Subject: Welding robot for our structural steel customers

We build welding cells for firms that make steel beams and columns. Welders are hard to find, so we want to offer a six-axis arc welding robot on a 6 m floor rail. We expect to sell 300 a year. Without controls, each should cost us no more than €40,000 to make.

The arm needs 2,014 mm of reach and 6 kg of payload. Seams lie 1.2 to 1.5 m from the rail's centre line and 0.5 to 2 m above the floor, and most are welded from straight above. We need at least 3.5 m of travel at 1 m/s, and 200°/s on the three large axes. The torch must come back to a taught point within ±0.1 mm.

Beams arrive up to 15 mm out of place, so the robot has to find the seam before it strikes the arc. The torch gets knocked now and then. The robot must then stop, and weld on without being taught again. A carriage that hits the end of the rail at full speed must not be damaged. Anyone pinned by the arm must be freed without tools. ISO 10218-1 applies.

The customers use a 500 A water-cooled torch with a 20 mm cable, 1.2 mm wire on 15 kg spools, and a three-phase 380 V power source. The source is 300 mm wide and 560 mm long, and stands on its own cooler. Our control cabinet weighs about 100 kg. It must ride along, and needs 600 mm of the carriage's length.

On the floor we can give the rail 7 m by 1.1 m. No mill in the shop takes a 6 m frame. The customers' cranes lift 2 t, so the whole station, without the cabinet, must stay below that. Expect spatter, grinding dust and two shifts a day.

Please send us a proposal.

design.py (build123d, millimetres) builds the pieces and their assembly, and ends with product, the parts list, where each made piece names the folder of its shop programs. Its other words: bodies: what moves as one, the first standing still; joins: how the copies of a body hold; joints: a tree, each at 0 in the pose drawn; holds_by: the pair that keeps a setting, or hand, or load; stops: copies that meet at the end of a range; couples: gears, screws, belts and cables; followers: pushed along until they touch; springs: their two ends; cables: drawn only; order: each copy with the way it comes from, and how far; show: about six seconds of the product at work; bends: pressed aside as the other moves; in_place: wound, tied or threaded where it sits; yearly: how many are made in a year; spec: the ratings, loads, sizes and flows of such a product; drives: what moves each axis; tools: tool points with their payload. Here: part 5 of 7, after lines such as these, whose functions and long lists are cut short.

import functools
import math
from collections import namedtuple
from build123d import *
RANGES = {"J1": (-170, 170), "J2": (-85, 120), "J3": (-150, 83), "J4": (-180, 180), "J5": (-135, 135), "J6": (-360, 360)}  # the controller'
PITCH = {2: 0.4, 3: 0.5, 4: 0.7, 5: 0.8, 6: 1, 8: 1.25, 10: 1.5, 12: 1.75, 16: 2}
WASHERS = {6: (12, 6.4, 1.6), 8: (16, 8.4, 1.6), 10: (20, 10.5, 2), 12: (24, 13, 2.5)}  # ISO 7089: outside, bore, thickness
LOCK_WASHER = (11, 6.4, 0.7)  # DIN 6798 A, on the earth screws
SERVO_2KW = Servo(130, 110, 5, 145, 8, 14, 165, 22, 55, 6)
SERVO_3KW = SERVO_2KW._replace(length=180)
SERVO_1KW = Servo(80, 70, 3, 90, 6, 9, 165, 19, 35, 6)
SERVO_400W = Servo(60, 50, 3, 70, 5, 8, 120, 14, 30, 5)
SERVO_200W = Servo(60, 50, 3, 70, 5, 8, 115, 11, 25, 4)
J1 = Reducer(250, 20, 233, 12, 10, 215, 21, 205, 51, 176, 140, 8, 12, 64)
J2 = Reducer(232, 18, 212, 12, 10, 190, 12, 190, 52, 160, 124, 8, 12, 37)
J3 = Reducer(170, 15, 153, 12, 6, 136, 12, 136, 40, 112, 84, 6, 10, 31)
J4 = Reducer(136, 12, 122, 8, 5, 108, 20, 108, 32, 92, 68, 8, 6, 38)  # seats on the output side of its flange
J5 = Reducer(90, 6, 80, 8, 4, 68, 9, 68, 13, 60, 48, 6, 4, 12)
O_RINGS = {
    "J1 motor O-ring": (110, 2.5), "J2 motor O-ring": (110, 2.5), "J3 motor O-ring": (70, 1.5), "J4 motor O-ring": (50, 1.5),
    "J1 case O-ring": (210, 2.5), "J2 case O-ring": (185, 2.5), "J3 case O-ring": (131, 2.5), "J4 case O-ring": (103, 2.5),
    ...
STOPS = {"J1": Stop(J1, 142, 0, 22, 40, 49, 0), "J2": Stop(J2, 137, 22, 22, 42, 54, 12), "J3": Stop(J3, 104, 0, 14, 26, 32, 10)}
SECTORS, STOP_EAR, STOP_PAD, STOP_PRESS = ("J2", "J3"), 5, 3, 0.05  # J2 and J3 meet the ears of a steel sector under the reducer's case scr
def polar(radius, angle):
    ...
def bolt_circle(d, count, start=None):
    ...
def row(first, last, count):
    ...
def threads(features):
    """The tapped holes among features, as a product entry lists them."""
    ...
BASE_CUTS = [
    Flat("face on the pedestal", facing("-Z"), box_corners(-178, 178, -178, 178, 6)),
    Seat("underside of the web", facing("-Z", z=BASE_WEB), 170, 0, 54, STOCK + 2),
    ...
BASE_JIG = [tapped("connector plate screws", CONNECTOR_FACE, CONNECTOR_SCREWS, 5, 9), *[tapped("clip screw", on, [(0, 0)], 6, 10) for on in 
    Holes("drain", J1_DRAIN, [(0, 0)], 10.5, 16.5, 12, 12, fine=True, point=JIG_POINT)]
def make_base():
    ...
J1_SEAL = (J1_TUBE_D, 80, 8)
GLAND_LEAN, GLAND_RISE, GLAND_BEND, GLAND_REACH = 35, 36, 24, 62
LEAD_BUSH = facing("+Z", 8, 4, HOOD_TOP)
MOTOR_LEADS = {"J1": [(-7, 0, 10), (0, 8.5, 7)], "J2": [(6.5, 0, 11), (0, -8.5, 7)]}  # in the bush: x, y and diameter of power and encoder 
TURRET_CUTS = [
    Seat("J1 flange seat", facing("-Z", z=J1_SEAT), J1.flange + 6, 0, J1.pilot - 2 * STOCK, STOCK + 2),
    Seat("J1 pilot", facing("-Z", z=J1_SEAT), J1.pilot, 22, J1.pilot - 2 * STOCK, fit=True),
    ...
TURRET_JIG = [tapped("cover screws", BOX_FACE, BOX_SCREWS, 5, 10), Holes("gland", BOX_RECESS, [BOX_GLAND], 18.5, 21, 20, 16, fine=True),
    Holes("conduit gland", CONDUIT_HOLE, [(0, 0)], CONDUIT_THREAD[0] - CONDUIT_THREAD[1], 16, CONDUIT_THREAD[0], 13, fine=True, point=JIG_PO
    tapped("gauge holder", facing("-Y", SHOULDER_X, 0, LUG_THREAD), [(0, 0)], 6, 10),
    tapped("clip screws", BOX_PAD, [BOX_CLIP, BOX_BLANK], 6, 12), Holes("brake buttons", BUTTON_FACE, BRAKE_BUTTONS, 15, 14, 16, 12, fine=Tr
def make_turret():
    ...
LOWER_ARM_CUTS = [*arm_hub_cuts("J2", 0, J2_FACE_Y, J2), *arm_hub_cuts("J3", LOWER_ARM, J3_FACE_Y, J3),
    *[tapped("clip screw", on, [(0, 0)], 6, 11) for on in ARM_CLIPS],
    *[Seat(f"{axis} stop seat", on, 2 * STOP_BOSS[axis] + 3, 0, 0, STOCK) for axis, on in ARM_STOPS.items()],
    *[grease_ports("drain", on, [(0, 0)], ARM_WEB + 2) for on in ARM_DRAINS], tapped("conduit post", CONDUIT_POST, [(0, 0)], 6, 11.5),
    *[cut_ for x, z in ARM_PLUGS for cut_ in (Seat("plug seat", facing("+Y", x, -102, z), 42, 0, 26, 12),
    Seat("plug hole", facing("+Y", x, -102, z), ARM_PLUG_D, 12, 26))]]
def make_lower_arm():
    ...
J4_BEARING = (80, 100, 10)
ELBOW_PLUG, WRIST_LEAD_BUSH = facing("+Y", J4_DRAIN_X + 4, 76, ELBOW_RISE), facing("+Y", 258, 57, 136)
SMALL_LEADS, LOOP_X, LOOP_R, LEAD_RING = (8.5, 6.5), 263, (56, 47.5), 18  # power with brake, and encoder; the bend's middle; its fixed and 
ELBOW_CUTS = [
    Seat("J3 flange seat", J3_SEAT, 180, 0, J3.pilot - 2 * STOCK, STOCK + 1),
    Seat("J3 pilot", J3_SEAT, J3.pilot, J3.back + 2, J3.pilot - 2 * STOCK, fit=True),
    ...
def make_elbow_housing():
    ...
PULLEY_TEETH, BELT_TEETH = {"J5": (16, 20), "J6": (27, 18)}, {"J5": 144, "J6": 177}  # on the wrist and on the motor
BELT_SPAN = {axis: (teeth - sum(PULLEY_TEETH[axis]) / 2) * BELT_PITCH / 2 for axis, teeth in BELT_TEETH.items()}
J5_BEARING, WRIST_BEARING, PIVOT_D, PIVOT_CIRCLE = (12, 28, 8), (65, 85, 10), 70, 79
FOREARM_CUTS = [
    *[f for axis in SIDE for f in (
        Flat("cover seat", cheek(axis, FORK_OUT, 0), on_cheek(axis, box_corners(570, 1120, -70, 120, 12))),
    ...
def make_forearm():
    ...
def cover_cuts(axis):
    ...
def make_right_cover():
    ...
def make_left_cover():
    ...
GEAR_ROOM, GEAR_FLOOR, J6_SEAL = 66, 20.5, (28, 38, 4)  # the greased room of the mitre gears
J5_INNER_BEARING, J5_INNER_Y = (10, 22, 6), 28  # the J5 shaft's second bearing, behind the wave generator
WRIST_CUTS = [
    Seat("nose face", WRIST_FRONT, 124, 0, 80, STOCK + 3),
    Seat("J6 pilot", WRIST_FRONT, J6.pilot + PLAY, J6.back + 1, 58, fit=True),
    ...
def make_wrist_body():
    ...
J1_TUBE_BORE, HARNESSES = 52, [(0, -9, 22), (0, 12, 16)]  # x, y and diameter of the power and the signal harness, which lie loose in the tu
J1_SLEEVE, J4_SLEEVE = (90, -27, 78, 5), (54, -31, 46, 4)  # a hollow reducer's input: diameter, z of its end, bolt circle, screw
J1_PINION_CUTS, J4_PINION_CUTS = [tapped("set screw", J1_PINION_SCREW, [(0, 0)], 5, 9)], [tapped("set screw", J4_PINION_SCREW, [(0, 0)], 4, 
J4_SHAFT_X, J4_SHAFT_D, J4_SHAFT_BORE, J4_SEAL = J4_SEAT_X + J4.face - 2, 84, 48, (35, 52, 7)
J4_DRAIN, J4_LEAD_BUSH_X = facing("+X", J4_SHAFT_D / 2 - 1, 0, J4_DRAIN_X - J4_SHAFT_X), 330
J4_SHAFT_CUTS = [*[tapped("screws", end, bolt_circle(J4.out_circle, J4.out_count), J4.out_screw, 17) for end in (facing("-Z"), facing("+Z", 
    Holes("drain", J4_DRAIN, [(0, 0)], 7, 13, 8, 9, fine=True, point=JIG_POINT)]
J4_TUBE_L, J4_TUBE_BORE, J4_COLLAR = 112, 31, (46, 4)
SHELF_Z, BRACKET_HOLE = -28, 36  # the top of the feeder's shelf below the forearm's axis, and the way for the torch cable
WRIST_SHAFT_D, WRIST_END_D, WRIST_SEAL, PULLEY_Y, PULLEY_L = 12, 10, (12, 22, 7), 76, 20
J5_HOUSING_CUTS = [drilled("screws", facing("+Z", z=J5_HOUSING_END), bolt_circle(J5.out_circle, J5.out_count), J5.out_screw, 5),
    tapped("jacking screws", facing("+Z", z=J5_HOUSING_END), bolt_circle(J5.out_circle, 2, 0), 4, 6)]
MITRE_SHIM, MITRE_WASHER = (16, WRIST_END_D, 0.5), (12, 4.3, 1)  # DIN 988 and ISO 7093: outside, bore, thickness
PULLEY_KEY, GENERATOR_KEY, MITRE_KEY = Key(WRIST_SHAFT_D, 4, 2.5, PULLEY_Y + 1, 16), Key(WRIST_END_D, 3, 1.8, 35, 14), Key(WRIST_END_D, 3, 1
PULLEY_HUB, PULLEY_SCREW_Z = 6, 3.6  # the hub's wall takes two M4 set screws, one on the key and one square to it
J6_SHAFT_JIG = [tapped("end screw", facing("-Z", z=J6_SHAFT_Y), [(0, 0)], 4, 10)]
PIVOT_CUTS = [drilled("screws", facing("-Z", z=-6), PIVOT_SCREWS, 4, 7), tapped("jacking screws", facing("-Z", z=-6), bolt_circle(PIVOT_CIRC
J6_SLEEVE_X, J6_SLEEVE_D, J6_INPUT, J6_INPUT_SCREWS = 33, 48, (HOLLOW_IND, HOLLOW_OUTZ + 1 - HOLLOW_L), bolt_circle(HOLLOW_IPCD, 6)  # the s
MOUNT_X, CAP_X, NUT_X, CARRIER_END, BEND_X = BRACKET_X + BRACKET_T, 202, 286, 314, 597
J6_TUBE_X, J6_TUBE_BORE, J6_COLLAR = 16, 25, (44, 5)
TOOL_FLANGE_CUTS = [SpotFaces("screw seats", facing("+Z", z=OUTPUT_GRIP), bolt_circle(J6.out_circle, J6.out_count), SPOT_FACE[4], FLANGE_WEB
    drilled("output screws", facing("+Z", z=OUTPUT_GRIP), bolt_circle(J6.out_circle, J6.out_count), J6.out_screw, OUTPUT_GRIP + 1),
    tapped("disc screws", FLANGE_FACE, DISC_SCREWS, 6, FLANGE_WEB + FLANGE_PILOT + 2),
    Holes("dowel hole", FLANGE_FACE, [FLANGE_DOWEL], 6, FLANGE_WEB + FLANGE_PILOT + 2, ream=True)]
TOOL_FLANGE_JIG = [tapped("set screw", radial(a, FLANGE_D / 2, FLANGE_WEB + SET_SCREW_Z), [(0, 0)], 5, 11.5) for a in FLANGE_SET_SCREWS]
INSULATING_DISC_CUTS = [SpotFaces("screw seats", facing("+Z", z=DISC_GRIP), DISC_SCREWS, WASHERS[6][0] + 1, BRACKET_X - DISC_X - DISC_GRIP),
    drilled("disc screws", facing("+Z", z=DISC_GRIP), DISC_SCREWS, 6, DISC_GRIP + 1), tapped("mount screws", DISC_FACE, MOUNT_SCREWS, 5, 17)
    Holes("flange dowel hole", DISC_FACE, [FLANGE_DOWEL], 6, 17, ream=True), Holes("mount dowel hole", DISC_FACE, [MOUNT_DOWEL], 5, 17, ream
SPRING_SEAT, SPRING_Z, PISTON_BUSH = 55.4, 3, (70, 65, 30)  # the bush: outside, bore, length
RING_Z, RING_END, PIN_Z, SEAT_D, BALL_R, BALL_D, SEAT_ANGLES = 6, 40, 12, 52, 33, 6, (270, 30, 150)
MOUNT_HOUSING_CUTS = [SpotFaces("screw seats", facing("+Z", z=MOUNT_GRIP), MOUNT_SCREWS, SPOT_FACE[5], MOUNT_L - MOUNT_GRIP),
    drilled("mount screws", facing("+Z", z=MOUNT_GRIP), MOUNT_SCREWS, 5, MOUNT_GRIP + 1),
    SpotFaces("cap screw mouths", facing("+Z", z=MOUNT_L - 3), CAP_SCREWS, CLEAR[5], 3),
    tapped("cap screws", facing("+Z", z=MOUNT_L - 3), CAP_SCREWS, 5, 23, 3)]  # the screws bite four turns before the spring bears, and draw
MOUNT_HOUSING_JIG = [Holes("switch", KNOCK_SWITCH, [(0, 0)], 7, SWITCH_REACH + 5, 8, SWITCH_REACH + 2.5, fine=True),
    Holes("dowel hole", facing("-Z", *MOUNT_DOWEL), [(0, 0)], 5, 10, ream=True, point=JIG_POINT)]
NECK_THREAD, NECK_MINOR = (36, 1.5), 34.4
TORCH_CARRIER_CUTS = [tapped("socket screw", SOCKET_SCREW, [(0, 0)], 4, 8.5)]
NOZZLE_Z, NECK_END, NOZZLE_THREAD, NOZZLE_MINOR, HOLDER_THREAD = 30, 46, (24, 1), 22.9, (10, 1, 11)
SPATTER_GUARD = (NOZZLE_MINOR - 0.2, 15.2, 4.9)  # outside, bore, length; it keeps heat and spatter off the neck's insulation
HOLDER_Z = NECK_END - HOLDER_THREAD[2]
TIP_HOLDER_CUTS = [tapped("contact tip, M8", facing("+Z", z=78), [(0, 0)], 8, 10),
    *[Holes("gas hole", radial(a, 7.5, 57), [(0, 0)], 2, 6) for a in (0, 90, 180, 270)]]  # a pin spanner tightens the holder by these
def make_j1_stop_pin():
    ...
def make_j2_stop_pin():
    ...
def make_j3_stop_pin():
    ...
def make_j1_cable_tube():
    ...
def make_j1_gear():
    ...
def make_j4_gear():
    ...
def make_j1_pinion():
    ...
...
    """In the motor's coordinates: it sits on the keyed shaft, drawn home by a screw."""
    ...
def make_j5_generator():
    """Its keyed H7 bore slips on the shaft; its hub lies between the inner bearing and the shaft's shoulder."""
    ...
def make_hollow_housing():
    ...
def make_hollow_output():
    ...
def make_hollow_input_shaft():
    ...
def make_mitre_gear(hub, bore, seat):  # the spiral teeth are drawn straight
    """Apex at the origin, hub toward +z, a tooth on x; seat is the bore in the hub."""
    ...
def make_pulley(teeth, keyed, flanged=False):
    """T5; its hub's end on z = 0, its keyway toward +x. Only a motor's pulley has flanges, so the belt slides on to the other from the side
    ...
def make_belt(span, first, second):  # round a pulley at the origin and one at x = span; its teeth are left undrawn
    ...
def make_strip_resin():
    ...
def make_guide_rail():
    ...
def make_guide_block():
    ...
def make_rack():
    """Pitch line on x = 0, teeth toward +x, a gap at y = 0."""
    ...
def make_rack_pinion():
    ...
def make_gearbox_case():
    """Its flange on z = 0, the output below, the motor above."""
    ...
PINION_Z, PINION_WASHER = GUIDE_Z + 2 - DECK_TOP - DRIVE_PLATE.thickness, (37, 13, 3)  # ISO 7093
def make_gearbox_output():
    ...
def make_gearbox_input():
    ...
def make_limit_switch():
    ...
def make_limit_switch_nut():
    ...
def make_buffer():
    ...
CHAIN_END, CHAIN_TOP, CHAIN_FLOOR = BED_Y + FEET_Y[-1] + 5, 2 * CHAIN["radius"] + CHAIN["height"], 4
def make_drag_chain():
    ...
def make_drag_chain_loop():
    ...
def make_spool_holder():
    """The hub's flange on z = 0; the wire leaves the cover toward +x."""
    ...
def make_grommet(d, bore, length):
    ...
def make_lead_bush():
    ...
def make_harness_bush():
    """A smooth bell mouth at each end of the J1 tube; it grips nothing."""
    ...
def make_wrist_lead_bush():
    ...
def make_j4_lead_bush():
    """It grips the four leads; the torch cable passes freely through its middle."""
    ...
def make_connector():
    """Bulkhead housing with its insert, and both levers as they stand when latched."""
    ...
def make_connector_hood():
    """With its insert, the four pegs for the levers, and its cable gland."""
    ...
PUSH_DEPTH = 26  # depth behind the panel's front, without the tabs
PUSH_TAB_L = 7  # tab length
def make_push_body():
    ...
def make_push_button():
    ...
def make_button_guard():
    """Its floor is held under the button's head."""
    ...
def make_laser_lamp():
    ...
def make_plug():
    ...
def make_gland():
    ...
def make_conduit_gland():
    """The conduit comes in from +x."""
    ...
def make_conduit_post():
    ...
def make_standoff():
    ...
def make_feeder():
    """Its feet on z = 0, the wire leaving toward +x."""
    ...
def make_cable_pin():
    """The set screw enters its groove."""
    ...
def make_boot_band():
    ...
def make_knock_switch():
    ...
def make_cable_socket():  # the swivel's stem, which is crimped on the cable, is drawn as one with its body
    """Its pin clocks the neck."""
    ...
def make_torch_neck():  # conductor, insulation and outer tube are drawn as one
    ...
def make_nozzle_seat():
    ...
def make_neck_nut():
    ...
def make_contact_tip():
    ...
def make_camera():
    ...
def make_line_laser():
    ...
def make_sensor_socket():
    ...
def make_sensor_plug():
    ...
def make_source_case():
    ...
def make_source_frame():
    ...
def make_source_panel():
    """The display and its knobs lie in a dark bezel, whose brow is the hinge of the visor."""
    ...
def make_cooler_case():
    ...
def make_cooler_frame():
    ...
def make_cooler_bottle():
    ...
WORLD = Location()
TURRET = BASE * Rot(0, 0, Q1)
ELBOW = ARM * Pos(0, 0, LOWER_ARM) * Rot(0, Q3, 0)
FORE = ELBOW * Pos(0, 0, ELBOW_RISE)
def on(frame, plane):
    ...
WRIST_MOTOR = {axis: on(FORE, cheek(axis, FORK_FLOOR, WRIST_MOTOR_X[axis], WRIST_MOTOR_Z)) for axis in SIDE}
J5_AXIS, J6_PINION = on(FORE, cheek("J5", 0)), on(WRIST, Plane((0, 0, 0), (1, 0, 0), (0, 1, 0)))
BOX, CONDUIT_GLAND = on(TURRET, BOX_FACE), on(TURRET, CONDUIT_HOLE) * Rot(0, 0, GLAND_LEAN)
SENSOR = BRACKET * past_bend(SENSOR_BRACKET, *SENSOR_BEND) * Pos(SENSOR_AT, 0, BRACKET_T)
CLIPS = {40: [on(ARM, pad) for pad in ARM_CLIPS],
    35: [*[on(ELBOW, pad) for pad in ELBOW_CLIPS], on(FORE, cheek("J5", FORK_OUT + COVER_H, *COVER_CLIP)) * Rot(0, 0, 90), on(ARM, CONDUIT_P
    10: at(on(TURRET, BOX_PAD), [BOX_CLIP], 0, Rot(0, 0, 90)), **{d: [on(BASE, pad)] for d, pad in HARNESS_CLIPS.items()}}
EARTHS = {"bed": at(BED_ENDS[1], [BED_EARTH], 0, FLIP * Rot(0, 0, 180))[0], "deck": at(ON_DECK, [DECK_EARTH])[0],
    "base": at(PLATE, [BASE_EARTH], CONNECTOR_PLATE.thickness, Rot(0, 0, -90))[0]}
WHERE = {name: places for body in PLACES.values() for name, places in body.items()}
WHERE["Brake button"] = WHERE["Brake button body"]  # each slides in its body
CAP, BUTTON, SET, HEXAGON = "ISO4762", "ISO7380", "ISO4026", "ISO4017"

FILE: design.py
# Cap screws are class 12.9. All go in with medium thread locker, and those whose holes open into a grease room or the junction box with thread sealant.
SCREWS = {
    "Strip screw": (CAP, 8, 35), "Guide screw": (CAP, 8, 25), "Rack screw": (CAP, 8, 30), "Tray screw": (BUTTON, 6, 8), "Chain screw": (CAP, 6, 12), "Guard screw": (BUTTON, 6, 10),
    "Deck screw": (CAP, 10, 40), "Tow screw": (CAP, 8, 110), "Levelling screw": (HEXAGON, 16, 50), "Drive plate screw": (CAP, 12, 35),
    "Spool bracket screw": (CAP, 10, 25), "Spool holder screw": (CAP, 10, 20),
    "Gearbox screw": (CAP, 10, 25), "Coupling screw": (SET, 5, 6), "Rail motor screw": (CAP, 8, 30), "Pedestal bolt": (CAP, 16, 45),
    "Cooler screw": (CAP, 8, 25), "Base bolt": (CAP, 16, 45), "Connector plate screw": (CAP, 5, 12),
    "Connector screw": (CAP, 4, 8), "J1 output screw": (CAP, 12, 40), "J1 tube screw": (CAP, 5, 14), "J1 case screw": (CAP, 10, 35),
    "J1 motor screw": (CAP, 8, 25), "J2 case screw": (CAP, 10, 35),
    "J2 motor screw": (CAP, 8, 25), "Box cover screw": (BUTTON, 5, 10), "Brake board screw": (CAP, 3, 6), "J1 gear screw": (CAP, 5, 25),
    "J1 pinion screw": (SET, 5, 6), "J2 input screw": (CAP, 6, 20),
    "J2 output screw": (CAP, 12, 35), "J3 output screw": (CAP, 10, 35), "J3 case screw": (CAP, 6, 30), "J3 motor screw": (CAP, 6, 20),
    "J4 case screw": (CAP, 5, 25), "Gear cover screw": (CAP, 6, 25),
    "J4 motor screw": (CAP, 5, 16), "Feeder bracket screw": (CAP, 6, 14), "Feeder screw": (CAP, 6, 12), "J3 input screw": (CAP, 6, 20),
    "J4 gear screw": (CAP, 4, 20), "J4 pinion screw": (SET, 4, 5),
    "J4 output screw": (CAP, 6, 55), "Forearm screw": (CAP, 6, 30), "J5 output screw": (CAP, 4, 20), "Pivot screw": (CAP, 4, 14),
    "Motor plate screw": (CAP, 4, 12), "J5 motor screw": (CAP, 5, 14),
    "J6 motor screw": (CAP, 5, 14), "Cover screw": (CAP, 4, 14), "J5 pulley screw": (SET, 4, 5), "J5 motor pulley screw": (SET, 4, 5),
    "J6 motor pulley screw": (SET, 4, 5), "J6 pulley screw": (SET, 4, 5),
    "J5 case screw": (CAP, 4, 16), "J6 case screw": (CAP, 4, 20), "Mitre pinion screw": (SET, 4, 8), "Ring gear screw": (SET, 4, 6),
    "J6 output screw": (CAP, 4, 10), "Flange set screw": (SET, 5, 10), "Disc screw": (CAP, 6, 16), "Mitre end screw": (BUTTON, 4, 8),
    "Mount screw": (CAP, 5, 30), "Mount cap screw": (CAP, 5, 50), "Sensor screw": (CAP, 4, 12), "Laser board screw": (CAP, 3, 6), "Lid screw": (BUTTON, 3, 8),
    "Shield screw": (BUTTON, 3, 10),
    "Pinion screw": (CAP, 12, 20), "Stack screw": (CAP, 6, 12), "Bed earth screw": (CAP, 6, 8), "Earth screw": (CAP, 6, 8), "Arm clip screw": (CAP, 6, 10),
    "Elbow clip screw": (CAP, 6, 10),
    "Cover clip screw": (CAP, 6, 10), "J6 sleeve screw": (CAP, 3, 12), "Socket screw": (SET, 4, 8), "Box clip screw": (CAP, 6, 12), "Box blanking screw": (CAP, 6, 10),
    "J2 stop screw": (CAP, 10, 45), "J3 stop screw": (CAP, 6, 40), "Strip jack": (SET, 8, STRIP[1]), "Flag screw": (CAP, 6, 12), "Striker screw": (CAP, 12, 35),
    "Harness clip screw": (CAP, 6, 10), "Conduit clip screw": (CAP, 6, 10), "Cable pin screw": (SET, 6, 10), "Window screw": (BUTTON, 3, 8),
}


def placed(name, piece=None):
    piece = piece or (make_screw(*SCREWS[name]) if name in SCREWS else make_o_ring(*O_RINGS[name]))
    return [place * piece for place in WHERE[name]]


if __name__ == "__main__":
    assembly = Compound(children=[
        *placed("Foot", make_foot()),  # Foot
        *placed("Levelling screw"),  # Levelling screw
        *placed("Levelling nut", make_lock_nut()),  # Levelling nut
        *placed("Beam", make_beam()),  # Beam
        *placed("Foot gusset", make_foot_gusset()),  # Foot gusset
        *placed("Cross member", make_cross_member()),  # Cross member
        *placed("Strip resin", make_strip_resin()),  # Strip resin
        *placed("Strip screw"),  # Strip screw
        *placed("Strip washer", tube(*WASHERS[8])),  # Strip washer
        *placed("Strip jack"),  # Strip jack
        *placed("Limit flag", make_limit_flag()),  # Limit flag
        *placed("Flag screw"),  # Flag screw
        *placed("Guide strip", make_guide_strip()),  # Guide strip
        *placed("Rack strip", make_rack_strip()),  # Rack strip
        *placed("Buffer stub", make_buffer_stub()),  # Buffer stub
        *placed("End plate", make_end_plate()),  # End plate
        *placed("Buffer", make_buffer()),  # Buffer
        *placed("Bed earth lug", make_earth_lug()),  # Bed earth lug
        *placed("Bed lock washer", tube(*LOCK_WASHER)),  # Bed lock washer
        *placed("Bed earth screw"),  # Bed earth screw
        *placed("Guide rail", make_guide_rail()),  # Guide rail
        *placed("Guide screw"),  # Guide screw
        *placed("Rack", make_rack()),  # Rack
        *placed("Rack screw"),  # Rack screw
        *placed("Chain tray", make_chain_tray()),  # Chain tray
        *placed("Tray screw"),  # Tray screw
        *placed("Drag chain", make_drag_chain()),  # Drag chain
        *placed("Chain screw"),  # Chain screw
        *placed("Guard", make_guard()),  # Guard
        *placed("Guard screw"),  # Guard screw
        *placed("Guide block", make_guide_block()),  # Guide block
        *placed("Deck", make_deck()),  # Deck
        *placed("Deck screw"),  # Deck screw
        *placed("Striker", make_striker()),  # Striker
        *placed("Striker screw"),  # Striker screw
        *placed("Limit switch", make_limit_switch()),  # Limit switch
        *placed("Limit switch nut", make_limit_switch_nut()),  # Limit switch nut
        *placed("Tow bracket", make_tow_bracket()),  # Tow bracket
        *placed("Spool bracket", make_spool_bracket()),  # Spool bracket
        *placed("Spool bracket screw"),  # Spool bracket screw
        *placed("Spool holder", make_spool_holder()),  # Spool holder
        *placed("Spool holder screw"),  # Spool holder screw
        *placed("Earth lug", make_earth_lug()),  # Earth lug
        *placed("Earth lock washer", tube(*LOCK_WASHER)),  # Earth lock washer
        *placed("Earth screw"),  # Earth screw
        *placed("Drag chain loop", make_drag_chain_loop()),  # Drag chain loop
        *placed("Tow screw"),  # Tow screw
        *placed("Rail gearbox case", make_gearbox_case()),  # Rail gearbox case
        *placed("Gearbox screw"),  # Gearbox screw
        *placed("Drive plate", make_drive_plate()),  # Drive plate
        *placed("Drive plate washer", tube(*WASHERS[12])),  # Drive plate washer
        *placed("Drive plate screw"),  # Drive plate screw
        *placed("Rail motor case", make_servo_case(SERVO_2KW)),  # Rail motor case
        *placed("Rail motor screw"),  # Rail motor screw
        *placed("Pedestal foot", make_pedestal_foot()),  # Pedestal foot
        *placed("Pedestal tube", make_pedestal_tube()),  # Pedestal tube
        *placed("Pedestal top", make_pedestal_top()),  # Pedestal top
        *placed("Pedestal gusset", make_pedestal_gusset()),  # Pedestal gusset
        *placed("Pedestal bolt"),  # Pedestal bolt
        *placed("Cooler case", make_cooler_case()),  # Cooler case
        *placed("Cooler frame", make_cooler_frame()),  # Cooler frame
        *placed("Cooler bottle", make_cooler_bottle()),  # Cooler bottle
        *placed("Cooler screw"),  # Cooler screw
        *placed("Power source case", make_source_case()),  # Power source case
        *placed("Power source frame", make_source_frame()),  # Power source frame
        *placed("Power source panel", make_source_panel()),  # Power source panel
        *placed("Stack plate", make_stack_plate()),  # Stack plate
        *placed("Stack screw"),  # Stack screw
        *placed("Base", make_base()),  # Base
        *placed("Base dowel", make_dowel(12, 24)),  # Base dowel
        *placed("Diamond dowel", make_diamond_dowel(12, 0.04, 14, 14, 1)),  # Diamond dowel
        *placed("Base bolt"),  # Base bolt
        *placed("J1 stop pin", make_j1_stop_pin()),  # J1 stop pin
        *placed("J1 stop sleeve", make_stop_sleeve(STOPS["J1"])),  # J1 stop sleeve
        *placed("Base drain plug", make_drain_plug(12, 17, 10)),  # Base drain plug
        *placed("Power harness clip", make_clip(22)),  # Power harness clip
        *placed("Signal harness clip", make_clip(16)),  # Signal harness clip
        *placed("Harness clip screw"),  # Harness clip screw
        *placed("Connector plate", make_connector_plate()),  # Connector plate
        *placed("Connector plate screw"),  # Connector plate screw
        *placed("Base connector", make_connector()),  # Base connector
        *placed("Signal connector", make_connector()),  # Signal connector
        *placed("Connector screw"),  # Connector screw
        *placed("Power hood", make_connector_hood()),  # Power hood
        *placed("Signal hood", make_connector_hood()),  # Signal hood
        *placed("J1 reducer carrier", make_reducer_output(J1)),  # J1 reducer carrier
        *placed("J1 output O-ring"),  # J1 output O-ring
        *placed("J1 drain O-ring"),  # J1 drain O-ring
        *placed("J1 output screw"),  # J1 output screw
        *placed("J1 cable tube", make_j1_cable_tube()),  # J1 cable tube
        *placed("Harness bush", make_harness_bush()),  # Harness bush
        *placed("J1 tube screw"),  # J1 tube screw
        *placed("Rail gearbox output", make_gearbox_output()),  # Rail gearbox output
        *placed("Rack pinion", make_rack_pinion()),  # Rack pinion
        *placed("Pinion washer", tube(*PINION_WASHER)),  # Pinion washer
        *placed("Pinion screw"),  # Pinion screw
        *placed("Rail motor rotor", make_servo_rotor(SERVO_2KW)),  # Rail motor rotor
        *placed("Rail gearbox input", make_gearbox_input()),  # Rail gearbox input
        *placed("Coupling screw"),  # Coupling screw
        *placed("Turret", make_turret()),  # Turret
        *placed("J1 seal", make_seal(J1_SEAL)),  # J1 seal
        *placed("J1 reducer case", make_reducer_case(J1)),  # J1 reducer case
        *placed("J1 case O-ring"),  # J1 case O-ring
        *placed("J1 case screw"),  # J1 case screw
        *placed("J1 motor case", make_servo_case(SERVO_2KW)),  # J1 motor case
        *placed("J1 motor O-ring"),  # J1 motor O-ring
        *placed("J1 motor screw"),  # J1 motor screw
        *placed("J2 reducer case", make_reducer_case(J2)),  # J2 reducer case
        *placed("J2 case O-ring"),  # J2 case O-ring
        *placed("J2 case screw"),  # J2 case screw
        *placed("J2 stop", make_j2_stop()),  # J2 stop
        *placed("J2 stop screw"),  # J2 stop screw
        *placed("J2 motor case", make_servo_case(SERVO_3KW)),  # J2 motor case
        *placed("J2 motor O-ring"),  # J2 motor O-ring
        *placed("J2 motor screw"),  # J2 motor screw
        *placed("Turret grease nipple", make_nipple_nipple()),  # Turret grease nipple
        *placed("Lead bush", make_lead_bush()),  # Lead bush
        *placed("Box gasket", make_box_gasket()),  # Box gasket
        *placed("Box cover", make_box_cover()),  # Box cover
        *placed("Box cover screw"),  # Box cover screw
        *placed("Box standoff", make_standoff()),  # Box standoff
        *placed("Brake board", make_brake_board()),  # Brake board
        *placed("Brake board screw"),  # Brake board screw
        *placed("Box gland", make_gland()),  # Box gland
        *placed("Box clip", make_clip(10)),  # Box clip
        *placed("Box clip screw"),  # Box clip screw
        *placed("Box blanking screw"),  # Box blanking screw
        *placed("Button guard", make_button_guard()),  # Button guard
        *placed("Brake button body", make_push_body()),  # Brake button body
        *placed("Brake button", make_push_button()),  # Brake button
        *placed("Conduit gland", make_conduit_gland()),  # Conduit gland
        *placed("J1 reducer input", make_centre_sleeve(J1, J1_SLEEVE, 9)),  # J1 reducer input
        *placed("J1 gear", make_j1_gear()),  # J1 gear
        *placed("J1 gear screw"),  # J1 gear screw
        *placed("J1 motor rotor", make_servo_rotor(SERVO_2KW)),  # J1 motor rotor
        *placed("J1 pinion", make_j1_pinion()),  # J1 pinion
        *placed("J1 pinion screw"),  # J1 pinion screw
        *placed("J2 motor rotor", make_servo_rotor(SERVO_3KW)),  # J2 motor rotor
        *placed("J2 reducer input", make_input_gear(J2, SERVO_3KW)),  # J2 reducer input
        *placed("J2 input screw"),  # J2 input screw
        *placed("Lower arm", make_lower_arm()),  # Lower arm
        *placed("J2 stop pin", make_j2_stop_pin()),  # J2 stop pin
        *placed("J2 stop sleeve", make_stop_sleeve(STOPS["J2"])),  # J2 stop sleeve
        *placed("J3 stop pin", make_j3_stop_pin()),  # J3 stop pin
        *placed("J3 stop sleeve", make_stop_sleeve(STOPS["J3"])),  # J3 stop sleeve
        *placed("J2 reducer carrier", make_reducer_output(J2)),  # J2 reducer carrier
        *placed("J2 output O-ring"),  # J2 output O-ring
        *placed("J2 output washer", tube(*WASHERS[J2.out_screw])),  # J2 output washer
        *placed("J2 output screw"),  # J2 output screw
        *placed("J3 reducer carrier", make_reducer_output(J3)),  # J3 reducer carrier
        *placed("J3 output O-ring"),  # J3 output O-ring
        *placed("J3 output washer", tube(*WASHERS[J3.out_screw])),  # J3 output washer
        *placed("J3 output screw"),  # J3 output screw
        *placed("Arm clip", make_clip(40)),  # Arm clip
        *placed("Arm clip screw"),  # Arm clip screw
        *placed("Arm plug", make_plug()),  # Arm plug
        *placed("Arm drain plug", make_drain_plug()),  # Arm drain plug
        *placed("Conduit post", make_conduit_post()),  # Conduit post
        *placed("Conduit clip", make_clip(35)),  # Conduit clip
        *placed("Conduit clip screw"),  # Conduit clip screw
        *placed("Elbow housing", make_elbow_housing()),  # Elbow housing
        *placed("J3 reducer case", make_reducer_case(J3)),  # J3 reducer case
        *placed("J3 case O-ring"),  # J3 case O-ring
        *placed("J3 case screw"),  # J3 case screw
        *placed("J3 stop", make_j3_stop()),  # J3 stop
        *placed("J3 stop screw"),  # J3 stop screw
        *placed("J3 motor case", make_servo_case(SERVO_1KW)),  # J3 motor case
        *placed("J3 motor O-ring"),  # J3 motor O-ring
        *placed("J3 motor screw"),  # J3 motor screw
        *placed("Elbow grease nipple", make_nipple_nipple()),  # Elbow grease nipple
        *placed("Elbow plug", make_plug()),  # Elbow plug
        *placed("Wrist lead bush", make_wrist_lead_bush()),  # Wrist lead bush
        *placed("Elbow clip", make_clip(35)),  # Elbow clip
        *placed("Elbow clip screw"),  # Elbow clip screw
        *placed("J4 reducer case", make_reducer_case(J4)),  # J4 reducer case
        *placed("J4 case O-ring"),  # J4 case O-ring
        *placed("J4 case screw"),  # J4 case screw
        *placed("J4 bearing outer ring", make_ring(J4_BEARING, outer=True)),  # J4 bearing outer ring
        *placed("Gear cover", make_gear_cover()),  # Gear cover
        *placed("Gear cover dowel", make_dowel(5, 20)),  # Gear cover dowel
        *placed("Gear cover diamond dowel", make_diamond_dowel(5, 0.02, 8, 8, 0.5)),  # Gear cover diamond dowel
        *placed("Gear cover screw"),  # Gear cover screw
        *placed("J4 cable tube", make_j4_cable_tube()),  # J4 cable tube
        *placed("J4 tube bush", make_grommet(J4_TUBE_BORE, 28, 10)),  # J4 tube bush
        *placed("J4 motor case", make_servo_case(SERVO_400W)),  # J4 motor case
        *placed("J4 motor O-ring"),  # J4 motor O-ring
        *placed("J4 motor screw"),  # J4 motor screw
        *placed("Feeder bracket", make_feeder_bracket()),  # Feeder bracket
        *placed("Feeder bracket screw"),  # Feeder bracket screw
        *placed("Bracket grommet", make_grommet(BRACKET_HOLE, 30, 8)),  # Bracket grommet
        *placed("Wire feeder", make_feeder()),  # Wire feeder
        *placed("Feeder screw"),  # Feeder screw
        *placed("Cable pin", make_cable_pin()),  # Cable pin
        *placed("Cable pin screw"),  # Cable pin screw
        *placed("J3 motor rotor", make_servo_rotor(SERVO_1KW)),  # J3 motor rotor
        *placed("J3 reducer input", make_input_gear(J3, SERVO_1KW)),  # J3 reducer input
        *placed("J3 input screw"),  # J3 input screw
        *placed("J4 reducer input", make_centre_sleeve(J4, J4_SLEEVE, -1)),  # J4 reducer input
        *placed("J4 gear", make_j4_gear()),  # J4 gear
        *placed("J4 gear screw"),  # J4 gear screw
        *placed("J4 motor rotor", make_servo_rotor(SERVO_400W)),  # J4 motor rotor
        *placed("J4 pinion", make_j4_pinion()),  # J4 pinion
        *placed("J4 pinion screw"),  # J4 pinion screw
        *placed("Forearm", make_forearm()),  # Forearm
        *placed("J4 reducer carrier", make_reducer_output(J4)),  # J4 reducer carrier
        *placed("J4 output O-ring"),  # J4 output O-ring
        *placed("J4 output screw"),  # J4 output screw
        *placed("J4 shaft", make_j4_shaft()),  # J4 shaft
        *placed("J4 bearing inner ring", make_ring(J4_BEARING, outer=False)),  # J4 bearing inner ring
        *placed("J4 seal", make_seal(J4_SEAL)),  # J4 seal
        *placed("J4 drain plug", make_drain_plug()),  # J4 drain plug
        *placed("J4 lead bush", make_j4_lead_bush()),  # J4 lead bush
        *placed("Forearm washer", tube(*WASHERS[6])),  # Forearm washer
        *placed("Forearm screw"),  # Forearm screw
        *placed("J5 reducer output", make_reducer_output(J5)),  # J5 reducer output
        *placed("J5 output O-ring"),  # J5 output O-ring
        *placed("J5 bearing housing", make_j5_bearing_housing()),  # J5 bearing housing
        *placed("J5 shaft seal", make_seal(WRIST_SEAL)),  # J5 shaft seal
        *placed("J5 output screw"),  # J5 output screw
        *placed("J5 bearing outer ring", make_ring(J5_BEARING, outer=True)),  # J5 bearing outer ring
        *placed("Wrist pivot", make_wrist_pivot()),  # Wrist pivot
        *placed("Pivot screw"),  # Pivot screw
        *placed("J6 shaft seal", make_seal(WRIST_SEAL)),  # J6 shaft seal
        *placed("J6 bearing outer ring", make_ring(J5_BEARING, outer=True)),  # J6 bearing outer ring
        *placed("Wrist bearing inner ring", make_ring(WRIST_BEARING, outer=False)),  # Wrist bearing inner ring
        *placed("Motor plate", make_motor_plate()),  # Motor plate
        *placed("Motor plate screw"),  # Motor plate screw
        *placed("J5 motor case", make_servo_case(SERVO_200W)),  # J5 motor case
        *placed("J5 motor screw"),  # J5 motor screw
        *placed("J6 motor case", make_servo_case(SERVO_400W)),  # J6 motor case
        *placed("J6 motor screw"),  # J6 motor screw
        *placed("J5 belt", make_belt(BELT_SPAN["J5"], *PULLEY_TEETH["J5"])),  # J5 belt
        *placed("J6 belt", make_belt(BELT_SPAN["J6"], *PULLEY_TEETH["J6"])),  # J6 belt
        *placed("Right cover", make_right_cover()),  # Right cover
        *placed("Left cover", make_left_cover()),  # Left cover
        *placed("Cover clip", make_clip(35)),  # Cover clip
        *placed("Cover clip screw"),  # Cover clip screw
        *placed("Cover screw"),  # Cover screw
        *placed("J5 reducer generator", make_j5_generator()),  # J5 reducer generator
        *placed("J5 shaft", make_j5_shaft()),  # J5 shaft
        *placed("J5 bearing inner ring", make_ring(J5_BEARING, outer=False)),  # J5 bearing inner ring
        *placed("J5 second bearing inner ring", make_ring(J5_INNER_BEARING, outer=False)),  # J5 second bearing inner ring
        *placed("J5 pulley", make_pulley(PULLEY_TEETH["J5"][0], PULLEY_KEY)),  # J5 pulley
        *placed("J5 pulley screw"),  # J5 pulley screw
        *placed("J5 pulley key", make_key(PULLEY_KEY)),  # J5 pulley key
        *placed("Generator key", make_key(GENERATOR_KEY)),  # Generator key
        *placed("J5 motor rotor", make_servo_rotor(SERVO_200W)),  # J5 motor rotor
        *placed("J5 motor pulley", make_pulley(PULLEY_TEETH["J5"][1], SERVO_200W, flanged=True)),  # J5 motor pulley
        *placed("J5 motor pulley screw"),  # J5 motor pulley screw
        *placed("J6 motor rotor", make_servo_rotor(SERVO_400W)),  # J6 motor rotor
        *placed("J6 motor pulley", make_pulley(PULLEY_TEETH["J6"][1], SERVO_400W, flanged=True)),  # J6 motor pulley
        *placed("J6 motor pulley screw"),  # J6 motor pulley screw
        *placed("Wrist body", make_wrist_body()),  # Wrist body
        *placed("J5 reducer case", make_reducer_case(J5)),  # J5 reducer case
        *placed("J5 case screw"),  # J5 case screw
        *placed("J5 case O-ring"),  # J5 case O-ring
        *placed("J5 second bearing outer ring", make_ring(J5_INNER_BEARING, outer=True)),  # J5 second bearing outer ring
        *placed("Wrist grease nipple", make_nipple_nipple()),  # Wrist grease nipple
        *placed("Wrist drain plug", make_drain_plug()),  # Wrist drain plug
        *placed("Wrist bearing outer ring", make_ring(WRIST_BEARING, outer=True)),  # Wrist bearing outer ring
        *placed("J6 seal", make_seal(J6_SEAL)),  # J6 seal
        *placed("J6 reducer case", make_hollow_housing()),  # J6 reducer case
        *placed("J6 case O-ring"),  # J6 case O-ring
        *placed("J6 case screw"),  # J6 case screw
        *placed("Mitre pinion", make_mitre_gear(30, WRIST_END_D, WRIST_END_D)),  # Mitre pinion
        *placed("Mitre pinion screw"),  # Mitre pinion screw
        *placed("J6 shaft", make_j6_shaft()),  # J6 shaft
        *placed("Mitre shim", tube(*MITRE_SHIM)),  # Mitre shim
        *placed("Mitre washer", tube(*MITRE_WASHER)),  # Mitre washer
        *placed("Mitre end screw"),  # Mitre end screw
        *placed("J6 bearing inner ring", make_ring(J5_BEARING, outer=False)),  # J6 bearing inner ring
        *placed("J6 pulley", make_pulley(PULLEY_TEETH["J6"][0], PULLEY_KEY)),  # J6 pulley
        *placed("J6 pulley screw"),  # J6 pulley screw
        *placed("J6 pulley key", make_key(PULLEY_KEY)),  # J6 pulley key
        *placed("Mitre key", make_key(MITRE_KEY)),  # Mitre key
        *placed("J6 reducer generator", make_hollow_input_shaft()),  # J6 reducer generator
        *placed("J6 input sleeve", make_j6_input_sleeve()),  # J6 input sleeve
        *placed("J6 sleeve screw"),  # J6 sleeve screw
        *placed("Mitre ring gear", make_mitre_gear(58, 36, J6_SLEEVE_D)),  # Mitre ring gear
        *placed("Ring gear screw"),  # Ring gear screw
        *placed("J6 reducer output", make_hollow_output()),  # J6 reducer output
        *placed("Tool flange", make_tool_flange()),  # Tool flange
        *placed("J6 output screw"),  # J6 output screw
        *placed("J6 cable tube", make_j6_cable_tube()),  # J6 cable tube
        *placed("J6 tube bush", make_grommet(J6_TUBE_BORE, 22, 10)),  # J6 tube bush
        *placed("Flange dowel", make_dowel(6, 16)),  # Flange dowel
        *placed("Insulating disc", make_insulating_disc()),  # Insulating disc
        *placed("Disc washer", tube(*WASHERS[6])),  # Disc washer
        *placed("Disc screw"),  # Disc screw
        *placed("Flange set screw"),  # Flange set screw
        *placed("Sensor bracket", make_sensor_bracket()),  # Sensor bracket
        *placed("Mount housing", make_mount_housing()),  # Mount housing
        *placed("Mount screw"),  # Mount screw
        *placed("Knock switch", make_knock_switch()),  # Knock switch
        *placed("Mount dowel", make_dowel(5, 20)),  # Mount dowel
        *placed("Piston bush", tube(*PISTON_BUSH)),  # Piston bush
        *placed("Mount spring", make_mount_spring()),  # Mount spring
        *placed("Mount cap", make_mount_cap()),  # Mount cap
        *placed("Seat ball", make_ball()),  # Seat ball
        *placed("Mount cap screw"),  # Mount cap screw
        *placed("Mount boot", make_mount_boot()),  # Mount boot
        *placed("Boot band", make_boot_band()),  # Boot band
        *placed("Sensor case", make_sensor_case()),  # Sensor case
        *placed("Sensor screw"),  # Sensor screw
        *placed("Seam camera", make_camera()),  # Seam camera
        *placed("Line laser", make_line_laser()),  # Line laser
        *placed("Laser lamp", make_laser_lamp()),  # Laser lamp
        *placed("Sensor socket", make_sensor_socket()),  # Sensor socket
        *placed("Sensor plug", make_sensor_plug()),  # Sensor plug
        *placed("Sensor window", make_sensor_window()),  # Sensor window
        *placed("Window screw"),  # Window screw
        *placed("Sensor standoff", make_standoff()),  # Sensor standoff
        *placed("Laser board", make_laser_board()),  # Laser board
        *placed("Laser board screw"),  # Laser board screw
        *placed("Sensor lid", make_sensor_lid()),  # Sensor lid
        *placed("Sensor shield", make_sensor_shield()),  # Sensor shield
        *placed("Lid screw"),  # Lid screw
        *placed("Shield screw"),  # Shield screw
        *placed("Mount piston", make_mount_piston()),  # Mount piston
        *placed("Torch carrier", make_torch_carrier()),  # Torch carrier
        *placed("Seat ring", make_seat_ring()),  # Seat ring
        *placed("Mount pin", make_dowel(BALL_D, 18)),  # Mount pin
        *placed("Cable socket", make_cable_socket()),  # Cable socket
        *placed("Socket screw"),  # Socket screw
        *placed("Gas O-ring"),  # Gas O-ring
        *placed("Water O-ring"),  # Water O-ring
        *placed("Torch neck", make_torch_neck()),  # Torch neck
        *placed("Neck nut", make_neck_nut()),  # Neck nut
        *placed("Tip holder", make_tip_holder()),  # Tip holder
        *placed("Contact tip", make_contact_tip()),  # Contact tip
        *placed("Nozzle seat", make_nozzle_seat()),  # Nozzle seat
        *placed("Spatter guard", tube(*SPATTER_GUARD)),  # Spatter guard
        *placed("Nozzle", make_nozzle()),  # Nozzle
    ])


# ================================================================ the product
def copies(*names):
    return [f"{name}-{k + 1}" for name in names for k in range(len(WHERE[name]))]


def point(place, x=0, y=0, z=0):
    return [round(v, 3) for v in (place * Pos(x, y, z)).position]


def direction(place, way=(0, 0, 1)):
    return [round(v, 6) + 0 for v in (place * Pos(*way)).position - place.position]


def made(name, material, finish, features=(), more=()):
    listed = threads(features) + list(more)
    return {name: {"folder": name.lower().replace(" ", "_"), "material": material, "finish": finish, **({"threads": listed} if listed else {})}}


def part(name, sold_as, grams, finish="bright steel", material="alloy steel", tapped_holes=(), **words):
    return {name: {"bought": sold_as, "grams": grams, "finish": finish, "material": material, **({"threads": tapped_holes} if tapped_holes else {}), **words}}


def servo(axis, s, rating, grams):
    sold_as = f"AC servo motor {s.square} frame, {rating} at 3000 rpm, 5000 rpm top, with 24 V brake, absolute encoder and thermal protector"
    return {**part(f"{axis} motor case", sold_as, round(0.72 * grams), "black paint", "aluminium"),
            **part(f"{axis} motor rotor", sold_as, round(0.28 * grams), tapped_holes=female(6, [(0, 0)], s.reach, s.reach - 16) * (s.square > 60))}


def reducer(axis, unit, sold_as, grams, finish, input_holes=()):
    out, inner = ("carrier", "input") if unit.face > 30 else ("output", "generator")
    holes = female(unit.out_screw, bolt_circle(unit.out_circle, unit.out_count), unit.face, unit.face - output_depth(unit)) * (unit is not J4)
    return {**part(f"{axis} reducer case", sold_as, grams[0], finish), **part(f"{axis} reducer {out}", sold_as, grams[1], finish, tapped_holes=holes),
            **part(f"{axis} reducer {inner}", sold_as, grams[2], tapped_holes=input_holes)}


def sleeve_holes(sleeve):
    return female(sleeve[3], bolt_circle(sleeve[2], 6), sleeve[1], sleeve[1] + 13)


def alike(names, *words, **more):
    return {name: part(name, *words, **more)[name] for name in names}

def bearing(name, sold_as, grams):
    return {**part(f"{name} inner ring", sold_as, 0.4 * grams, material="bearing steel"),
        **part(f"{name} outer ring", sold_as, 0.6 * grams, material="bearing steel")}


def side_thread(size, z, start, end, angles=(0,)):
    return [{"male": False, "d": size, "pitch": PITCH[size], "from": (*polar(start, a), z), "to": (*polar(end, a), z)} for a in angles]


def parallel_key(names, k):
    return alike(names, f"parallel key DIN 6885 A {k.key} x {k.key} x {k.length}", round(k.key ** 2 * k.length / 135, 1), material="steel C45")


def pulley(name, teeth, bore, kind):
    return part(name, f"timing pulley T5, {teeth} teeth, 10 mm belt, bore {bore} with keyway, {kind}", 1.5 * teeth, "aluminium", "aluminium 6061",
        side_thread(4, PULLEY_SCREW_Z, bore / 2, bore / 2 + PULLEY_HUB, (0, 90)))


def put(name, travel, way=(0, 0, 1), *others):
    """Each copy comes from a way in its own coordinates; copies that come the same way share a step."""
    ways = {}
    for copy, place in zip(copies(name), WHERE[name]):
        ways.setdefault(tuple(direction(place, way)), []).append(copy)
    return [{"put": names + copies(*others), "from": list(key), "travel": travel} for key, names in ways.items()]


def screw_in(*names):
    return [step for name in names for step in put(name, SCREWS[name][2] + 8)]


def bolt_under(name, lift):
    """Bolts under an overhang come in from the side, then down."""
    return [{"put": [copy], "path": [[0, 0, lift], [0, math.copysign(400, place.position.Y), 0]]} for copy, place in zip(copies(name), WHERE[name])]


def screw_down_guides():
    """The blocks are slid aside for the screws that lie under them."""
    hidden = [copy for copy, place in zip(copies("Guide screw"), WHERE["Guide screw"]) if min(abs(place.position.Y - y) for y in BLOCKS_Y) < 60]
    step, = screw_in("Guide screw")
    return [{**step, "put": [copy for copy in step["put"] if copy not in hidden]},
        {**step, "put": hidden, "aside": dict.fromkeys(copies("Guide block"), [0, 200, 0])}]


def first(*names):
    return [{"put": copies(*names)}]


def unit_on(name, group_steps, place, travel, way=(0, 0, 1)):
    return [{"group": name, "steps": group_steps}, {"put": [f"@{name}"], "from": direction(place, way), "travel": travel}]


def j6_bearing_on(k, travel):
    """A sleeve presses the bearing on by its inner ring, while the shaft stands on its pulley end."""
    return [{"put": [f"J6 bearing inner ring-{k}", f"J6 bearing outer ring-{k}"], "from": direction(J6_PINION, BEHIND), "travel": travel}]


def strip_on(name, k):
    """A strip gets its jacking screws, and is stood on them."""
    middle = WHERE[name][k].position
    jacks = [copy for copy, place in zip(copies("Strip jack"), WHERE["Strip jack"]) if place.position.X * middle.X > 0 and abs(place.position.Y - middle.Y) < STRIP_L / 2]
    return unit_on(f"{name.lower()} {k + 1}", [{"put": [f"{name}-{k + 1}"]}, {"put": jacks, "from": [0, 0, 1], "travel": 30}], WORLD, 120)


BEHIND = (0, 0, -1)


def motor_on(axis, place, fitted):
    return unit_on(f"{axis} motor", first(f"{axis} motor case",
        f"{axis} motor rotor") + (put(f"{axis} motor O-ring", 70, BEHIND) if axis != "Rail" else []) + fitted, place, 130,
        BEHIND) + screw_in(f"{axis} motor screw")


def cycloidal(axis, place, travel, *fitted, way=(0, 0, 1)):
    """A reducer gets its O-rings, and what else is fitted to it, on the bench."""
    parts = first(f"{axis} reducer case", f"{axis} reducer carrier", *[f"{axis} reducer input"] * bool(fitted))
    rings = put(f"{axis} case O-ring", 40, [-v for v in way]) + put(f"{axis} output O-ring", 15)
    stop = put(f"{axis} stop", 60) + screw_in(f"{axis} stop screw") if axis in SECTORS else []
    return unit_on(f"{axis} reducer", parts + rings + [step for steps_ in fitted for step in steps_], place, travel, way) + screw_in(f"{axis} case screw") + stop


def wrist_motor(axis, k):
    place = WRIST_MOTOR[axis]
    return unit_on(f"{axis} motor", first(f"{axis} motor case", f"{axis} motor rotor") + [{"put": [f"Motor plate-{k}"], "from": direction(place), "travel": 40}]
                   + screw_in(f"{axis} motor screw") + put(f"{axis} motor pulley", 30) + screw_in(f"{axis} motor pulley screw"), place, 150)


def hinge(name, on_body, place, way=(0, 0, 1), moves=None, limits=None):
    return {"name": name, "type": "hinge", "on": on_body, "moves": moves or name, "at": point(place), "axis": direction(place, way),
        **({"range": limits} if limits else {})}


def from_pose(axis, pose=0):
    return [end - pose for end in RANGES[axis]]


def geared(follows, drive, ratio, follower, driver, **words):
    return {"follows": follows, "drive": drive, "ratio": ratio, "between": [f"{follower}-1", f"{driver}-1"], **words}


def drive(joint, rated, peak, speed, **words):
    axis = joint.capitalize()
    return {"joint": joint, "by": [f"{axis} motor case-1", f"{axis} motor rotor-1"], "rated": rated, "peak": peak, "speed": speed, "brake": True, **words}


def way(body, place, *points):
    return [(body, Vector(point(place, *p))) for p in points]


def cable(d, finish, *runs):
    stops = [stop for run in runs for stop in run]
    heading = lambda k: ((stops[k][1] - stops[max(k - 1,
        0)][1]).normalized() if k else Vector()) + ((stops[k + 1][1] - stops[k][1]).normalized() if k < len(stops) - 1 else Vector())
    return {"d": d, "finish": finish, "through": [[body, tuple(p), [round(v, 4) for v in heading(k).normalized()]] for k, (body, p) in enumerate(stops)]}


def brake_plug(reference):
    return way("turret", WHERE["Brake board"][0], *[(*BRAKE_PLUGS[reference], z) for z in (5, 26)])


def into_button(k, x=0):
    return way("turret", WHERE["Brake button"][k], (x, 0, -PUSH_DEPTH - 28), (x, 0, -PUSH_DEPTH - PUSH_TAB_L))


def sensor_lead(reference, *end):
    """Both cores from a plug of the laser board."""
    x, y = LASER_PLUGS[reference]
    return [cable(1.5, finish, way("tool", WHERE["Laser board"][0], (x + dx, y, 4), (x + dx, y, 12)), way("tool", SENSOR, (end[0], dx, end[1])))
        for dx, finish in ((0, "red plastic"), (PLUG_PITCH[LASER_PLUG_SERIES[reference]], "black plastic"))]


def through_clip(body, d, k, heading=1):
    x, _, z = clip_centre(d)
    return way(body, CLIPS[d][k], (x, -10 * heading, z), (x, 10 * heading, z))


def into_lug(body, name):
    return way(body, EARTHS[name], (48, 0, 8), (24, 0, 3.5))


def through_chain(x):
    """From a duct in the floor through the drag chain, and round the pedestal; x is the lead's place across the chain."""
    low, r = TRAY_Z + TRAY.thickness + CHAIN["height"] / 2, CHAIN["radius"]
    high = low + 2 * r
    bend = [(TRAY_X + x, CHAIN["loop"] + dy, low + r + dz) for dy, dz in [(80, -r), *[polar(r, a) for a in range(270, 89, -30)], (80, r)]]
    return (way("bed", WORLD, (TRAY_X + x, CHAIN_END + 190, 40), (TRAY_X + x, CHAIN_END + 70, low), (TRAY_X + x, CHAIN_END, low),
        (TRAY_X + x, CHAIN_END - 70, low))
            + way("carriage", WORLD, *bend, (TRAY_X + x, CHAIN["tow"] - 60, high), (TRAY_X + x, CHAIN["tow"] + 20, high), (x - 160, -215, high + 2),
                (x / 2 - 255, -115, high + 4), (x / 2 - 295, 50, high + 4)))


def past_welder(x):
    return way("carriage", WORLD, (x / 2 - 335, 300, 416), (x / 2 - 340, 640, 416), (x / 2 - 290, 730, 396), BAY)


def in_turret(*points):
    return way("turret", TURRET, *points)


def motor_lead(axis, k):
    """From where the harness parts, over the J1 tube, up through the lead bush."""
    x, y, _ = MOTOR_LEADS[axis][k]
    return in_turret(SPLITS[k]) + way("turret", on(TURRET, LEAD_BUSH), (x, y, -14), (x, y, 14), (x, y + 8, 95))


def round_j4(lead):
    """From the bush in the elbow's boss, round the J4 shaft and back, and through its window and bush."""
    (fixed, moving), turn = LOOP_R, -250
    front, rear, (y, z) = LOOP_X + lead.bend, LOOP_X - lead.bend, polar(LEAD_RING, lead.angle)
    start = WRIST_LEAD_BUSH.origin.X - lead.entry[0]
    outward = [(start + (front - start) * share, *polar(fixed, a)) for share, a in ((0.25, -80), (0.7, -115), (1, -155), (1, -187), (1, -219), (1, turn))]
    bend = [(LOOP_X + along, *polar(r, turn - math.degrees(across / r))) for r, a in zip(row(fixed, moving, 5)[1:], (45, 90, 135)) for along, across in [polar(lead.bend, a)]]
    back = [(rear, *polar(moving, a)) for a in row(turn, -130, 5)]
    return (way("elbow", on(ELBOW, WRIST_LEAD_BUSH), (*lead.entry, 18), (*lead.entry, -10)) + way("elbow", FORE, *outward, *bend[:2])
        + way("forearm", FORE, bend[2], *back, (rear + 7, y / 3 - 9, -43), (rear + 28, y, z - 16), (rear + 62, y, z - 2), (J4_LEAD_BUSH_X, y, z), (420, y, z), (600, 1.5 * y, z - 4)))


def into_plug(body, place, s, k, lead=22):
    x, y, z = servo_plugs(s)[k]
    return way(body, place, (x, y + lead, z), (x, y, z))


ORANGE, BLUE, BLACK, RED, SLEEVE, LEAD = "#dd6a2c paint", "#2450a8 paint", "black paint", "#b03a30 paint", "#6f7479 plastic", "black rubber"
EARTH = "#9ab52e plastic"
S235, A356, AL6061 = "mild steel S235", "aluminium A356", "aluminium 6061-T6"  # all A356 castings are heat treated to T6
GUIDE, RACK_SET = "profile rail 30 with three flanged carriages, 5960 long, 38.7 kN", "rack and pinion set, module 3, 20 teeth, in butted lengths"
J6_NAME = "strain wave reducer, hollow unit 25, 30 to 1, 27 N m, 50 N m peak, bore 29"
PUSH_NAME = "panel push button 16 mm, momentary, flush, 3 A"
LIMIT_NAME = "inductive switch M12 x 1, 4 mm range, 24 V, normally closed, with its lock nut"
POWER_SET = "keyed heavy-duty connector set 24B with housing and hood, 600 V: six 70 A, three 40 A and twenty 16 A contacts, and earth"
SIGNAL_SET = "keyed heavy-duty connector set 24B with housing and hood, screened, 108 contacts 10 A"
DRAG_CHAIN = "drag chain 40 x 130, radius 150, with end brackets"
SWAN_NECK = "water-cooled swan neck 500 A, 38 degrees, with insulated outer tube, cooled brass nozzle seat and captive nut"
GEARBOX_NAME, MITRES = "planetary gearbox 120, 10 to 1, 160 N m", "pair of hardened and ground spiral mitre gears, module 1.5, 40 teeth"
SOURCE_NAME, COOLER_NAME = "MIG/MAG welding power source 500 A, three-phase 380 V, 24 kVA", "torch water cooler 380 V 300 W with pump, flow switch and bottle"
SCREW_FINISH = {"Flange set screw": "zinc steel", "Levelling screw": "zinc steel", "Gear cover screw": ORANGE,
    **{f"{axis} {screw}": ORANGE for axis in SECTORS for screw in ("case screw", "output screw", "stop screw")}}
Y_AXIS = (0, 1, 0)
BAY = (-180, 800, DECK_TOP + 26)  # where the leads end that plug into the cabinet
SLEEVE_MOUTH = (-440, 300, 640)
INTO_CONDUIT = way("turret", CONDUIT_GLAND, (0, 0, -16), (0, 0, 12), (7, 0, 29), (24, 0, GLAND_RISE), (34, 0, GLAND_RISE))
SPLITS, DUCT = [(x, y, 276) for x, y, _ in HARNESSES], [(-10, -30, 288), (-60, -66, 290)]  # where the power and the signal harness part, and their way to the box
J1_LOOPS = [([(-240, 40, 62), (-157, 37, 47)], 1, [(-17, 116, 45), (55, 123, 22), (114, 74, 13), (135, 0, 13), (108, -68, 14), (46, -131, 13), (-21, -125, 12),
        (-55, -79, 14), (-48, -28, 34), (-18, -4, 70)]),
    ([(-240, 22, 34), (-163, 10, 48)], -1, [(-35, 67, 50), (21, 115, 56), (91, 102, 48), (133, 38, 42), (133, -38, 42), (92, -103, 42), (24, -136, 42),
        (-52, -117, 42), (-89, -49, 42), (-63, -1, 38), (-15, 14, 65)])]  # each harness's way to its clamp, and on round the base
ELBOW_SPLIT = [(128, -102, -50), (150, -93, -78), (139, -83, -107), (88, -78, -110)]  # the leads leave the conduit behind its clamp

product = {
    "name": "Six-axis arc welding robot on a floor rail",
    "yearly": 300,
    "pieces": {
        **made("Foot", S235, BLUE, FOOT_CUTS), **made("Beam", S235, BLUE, BEAM_CUTS), **made("Foot gusset", S235, BLUE), **made("Cross member", S235, BLUE, CROSS_CUTS),
        **made("Guide strip", S235, BLUE, STRIP_CUTS), **made("Rack strip", S235, BLUE, RACK_STRIP_CUTS), **made("End plate", S235, BLUE, END_PLATE_CUTS),
        **made("Buffer stub", S235, BLUE), **made("Chain tray", "steel DC01", BLUE), **made("Guard", "steel DC01", BLUE), **made("Deck", S235, BLACK, DECK_CUTS),
        **made("Tow bracket", S235, BLACK), **made("Stack plate", S235, BLACK), **made("Drive plate", S235, BLACK, DRIVE_PLATE_CUTS),
        **made("Spool bracket", S235, BLACK), **made("J2 stop", "structural steel S355", ORANGE), **made("J3 stop", "structural steel S355", ORANGE),
        **made("Pedestal foot", S235, BLACK), **made("Pedestal tube", S235, BLACK), **made("Pedestal top", S235, BLACK, PEDESTAL_TOP_JIG),
        **made("Pedestal gusset", S235, BLACK), **made("Striker", S235, BLACK), **made("Limit flag", S235, "zinc steel"),
        **{k: v for axis in STOPS for k, v in made(f"{axis} stop pin", "structural steel S355", "blackened steel").items()},
        **made("Box gasket", "foam", "black rubber"), **made("Mount boot", "silicone", "black rubber"), **made("Sensor window", "acrylic", "clear"),
        **made("Base", "cast iron", BLACK, BASE_CUTS + BASE_JIG), **made("Connector plate", S235, BLACK, CONNECTOR_PLATE_CUTS),
        **made("J1 cable tube", "steel C45", "blackened steel"),
        **made("Turret", "ductile iron", ORANGE, TURRET_CUTS + TURRET_JIG), **made("Box cover", S235, ORANGE, BOX_COVER_CUTS),
        **made("Brake board", "FR4", "green plastic"),
        **made("J1 gear", "case-hardening steel 16MnCr5", "bright steel"), **made("J1 pinion", "case-hardening steel 16MnCr5", "bright steel", J1_PINION_CUTS),
        **made("J4 gear", "case-hardening steel 16MnCr5", "bright steel"), **made("J4 pinion", "case-hardening steel 16MnCr5", "bright steel", J4_PINION_CUTS),
        **made("Lower arm", A356, ORANGE, LOWER_ARM_CUTS), **made("Elbow housing", A356, ORANGE, ELBOW_CUTS),
        **made("Gear cover", AL6061, ORANGE, GEAR_COVER_CUTS),
        **made("J4 cable tube", AL6061, "aluminium"), **made("J4 shaft", AL6061, "aluminium", J4_SHAFT_CUTS),
        **made("Feeder bracket", "structural steel S355", BLACK, FEEDER_BRACKET_CUTS),
        **made("Forearm", A356, ORANGE, FOREARM_CUTS), **made("Right cover", A356, ORANGE, cover_cuts("J5")), **made("Left cover", A356, ORANGE),
        **made("Motor plate", S235, "zinc steel", MOTOR_PLATE_CUTS),
        **made("J5 shaft", "steel C45", "bright steel"), **made("J6 shaft", "steel C45", "bright steel", J6_SHAFT_JIG),
        **made("J5 bearing housing", "aluminium 7075-T6", "aluminium", J5_HOUSING_CUTS),
        **made("Wrist pivot", "aluminium 7075-T6", "aluminium", PIVOT_CUTS), **made("Wrist body", A356, ORANGE, WRIST_CUTS),
        **made("J6 input sleeve", "aluminium 7075-T6", "aluminium"), **made("J6 cable tube", AL6061, "aluminium"),
        **made("Tool flange", "steel C45", "blackened steel", TOOL_FLANGE_CUTS + TOOL_FLANGE_JIG),
        **made("Insulating disc", "phenolic laminate", "black plastic", INSULATING_DISC_CUTS),
        **made("Mount housing", AL6061, BLACK, MOUNT_HOUSING_CUTS + MOUNT_HOUSING_JIG), **made("Mount cap", AL6061, BLACK),
        **made("Mount piston", "steel C45", "blackened steel"), **made("Seat ring", "steel C45", "blackened steel"),
        **made("Mount spring", "spring steel", "blackened steel"),
        **made("Torch carrier", "phenolic laminate", "black plastic", TORCH_CARRIER_CUTS,
            male(NECK_THREAD[0], CARRIER_END - CAP_X, NUT_X - CAP_X + 6, NECK_THREAD[1])),
        **made("Tip holder", "brass C360", "brass", TIP_HOLDER_CUTS, male(HOLDER_THREAD[0], HOLDER_Z, NECK_END - 2, HOLDER_THREAD[1])),
        **made("Nozzle", "copper", "nickel", more=female(NOZZLE_THREAD[0], [(0, 0)], 33, 46, NOZZLE_THREAD[1])),
        **made("Sensor bracket", "aluminium 5052-H32", "dark grey paint"), **made("Sensor case", AL6061, RED, SENSOR_CASE_CUTS + SENSOR_CASE_JIG),
        **made("Sensor lid", "aluminium 5052-H32", "#6b4044 paint"),
        **made("Sensor shield", "aluminium 5052-H32", "#7a3c3c paint"), **made("Laser board", "FR4", "green plastic"),
        **{name: {"bought": f"{standard} M{d}x{length}", "finish": SCREW_FINISH.get(name, "blackened steel")}
            for name, (standard, d, length) in SCREWS.items()},
        **{name: {"bought": f"ORING {bore}x{cord}", "material": "rubber EPDM" if name == "Water O-ring" else "rubber NBR"}
            for name, (bore, cord) in O_RINGS.items()},
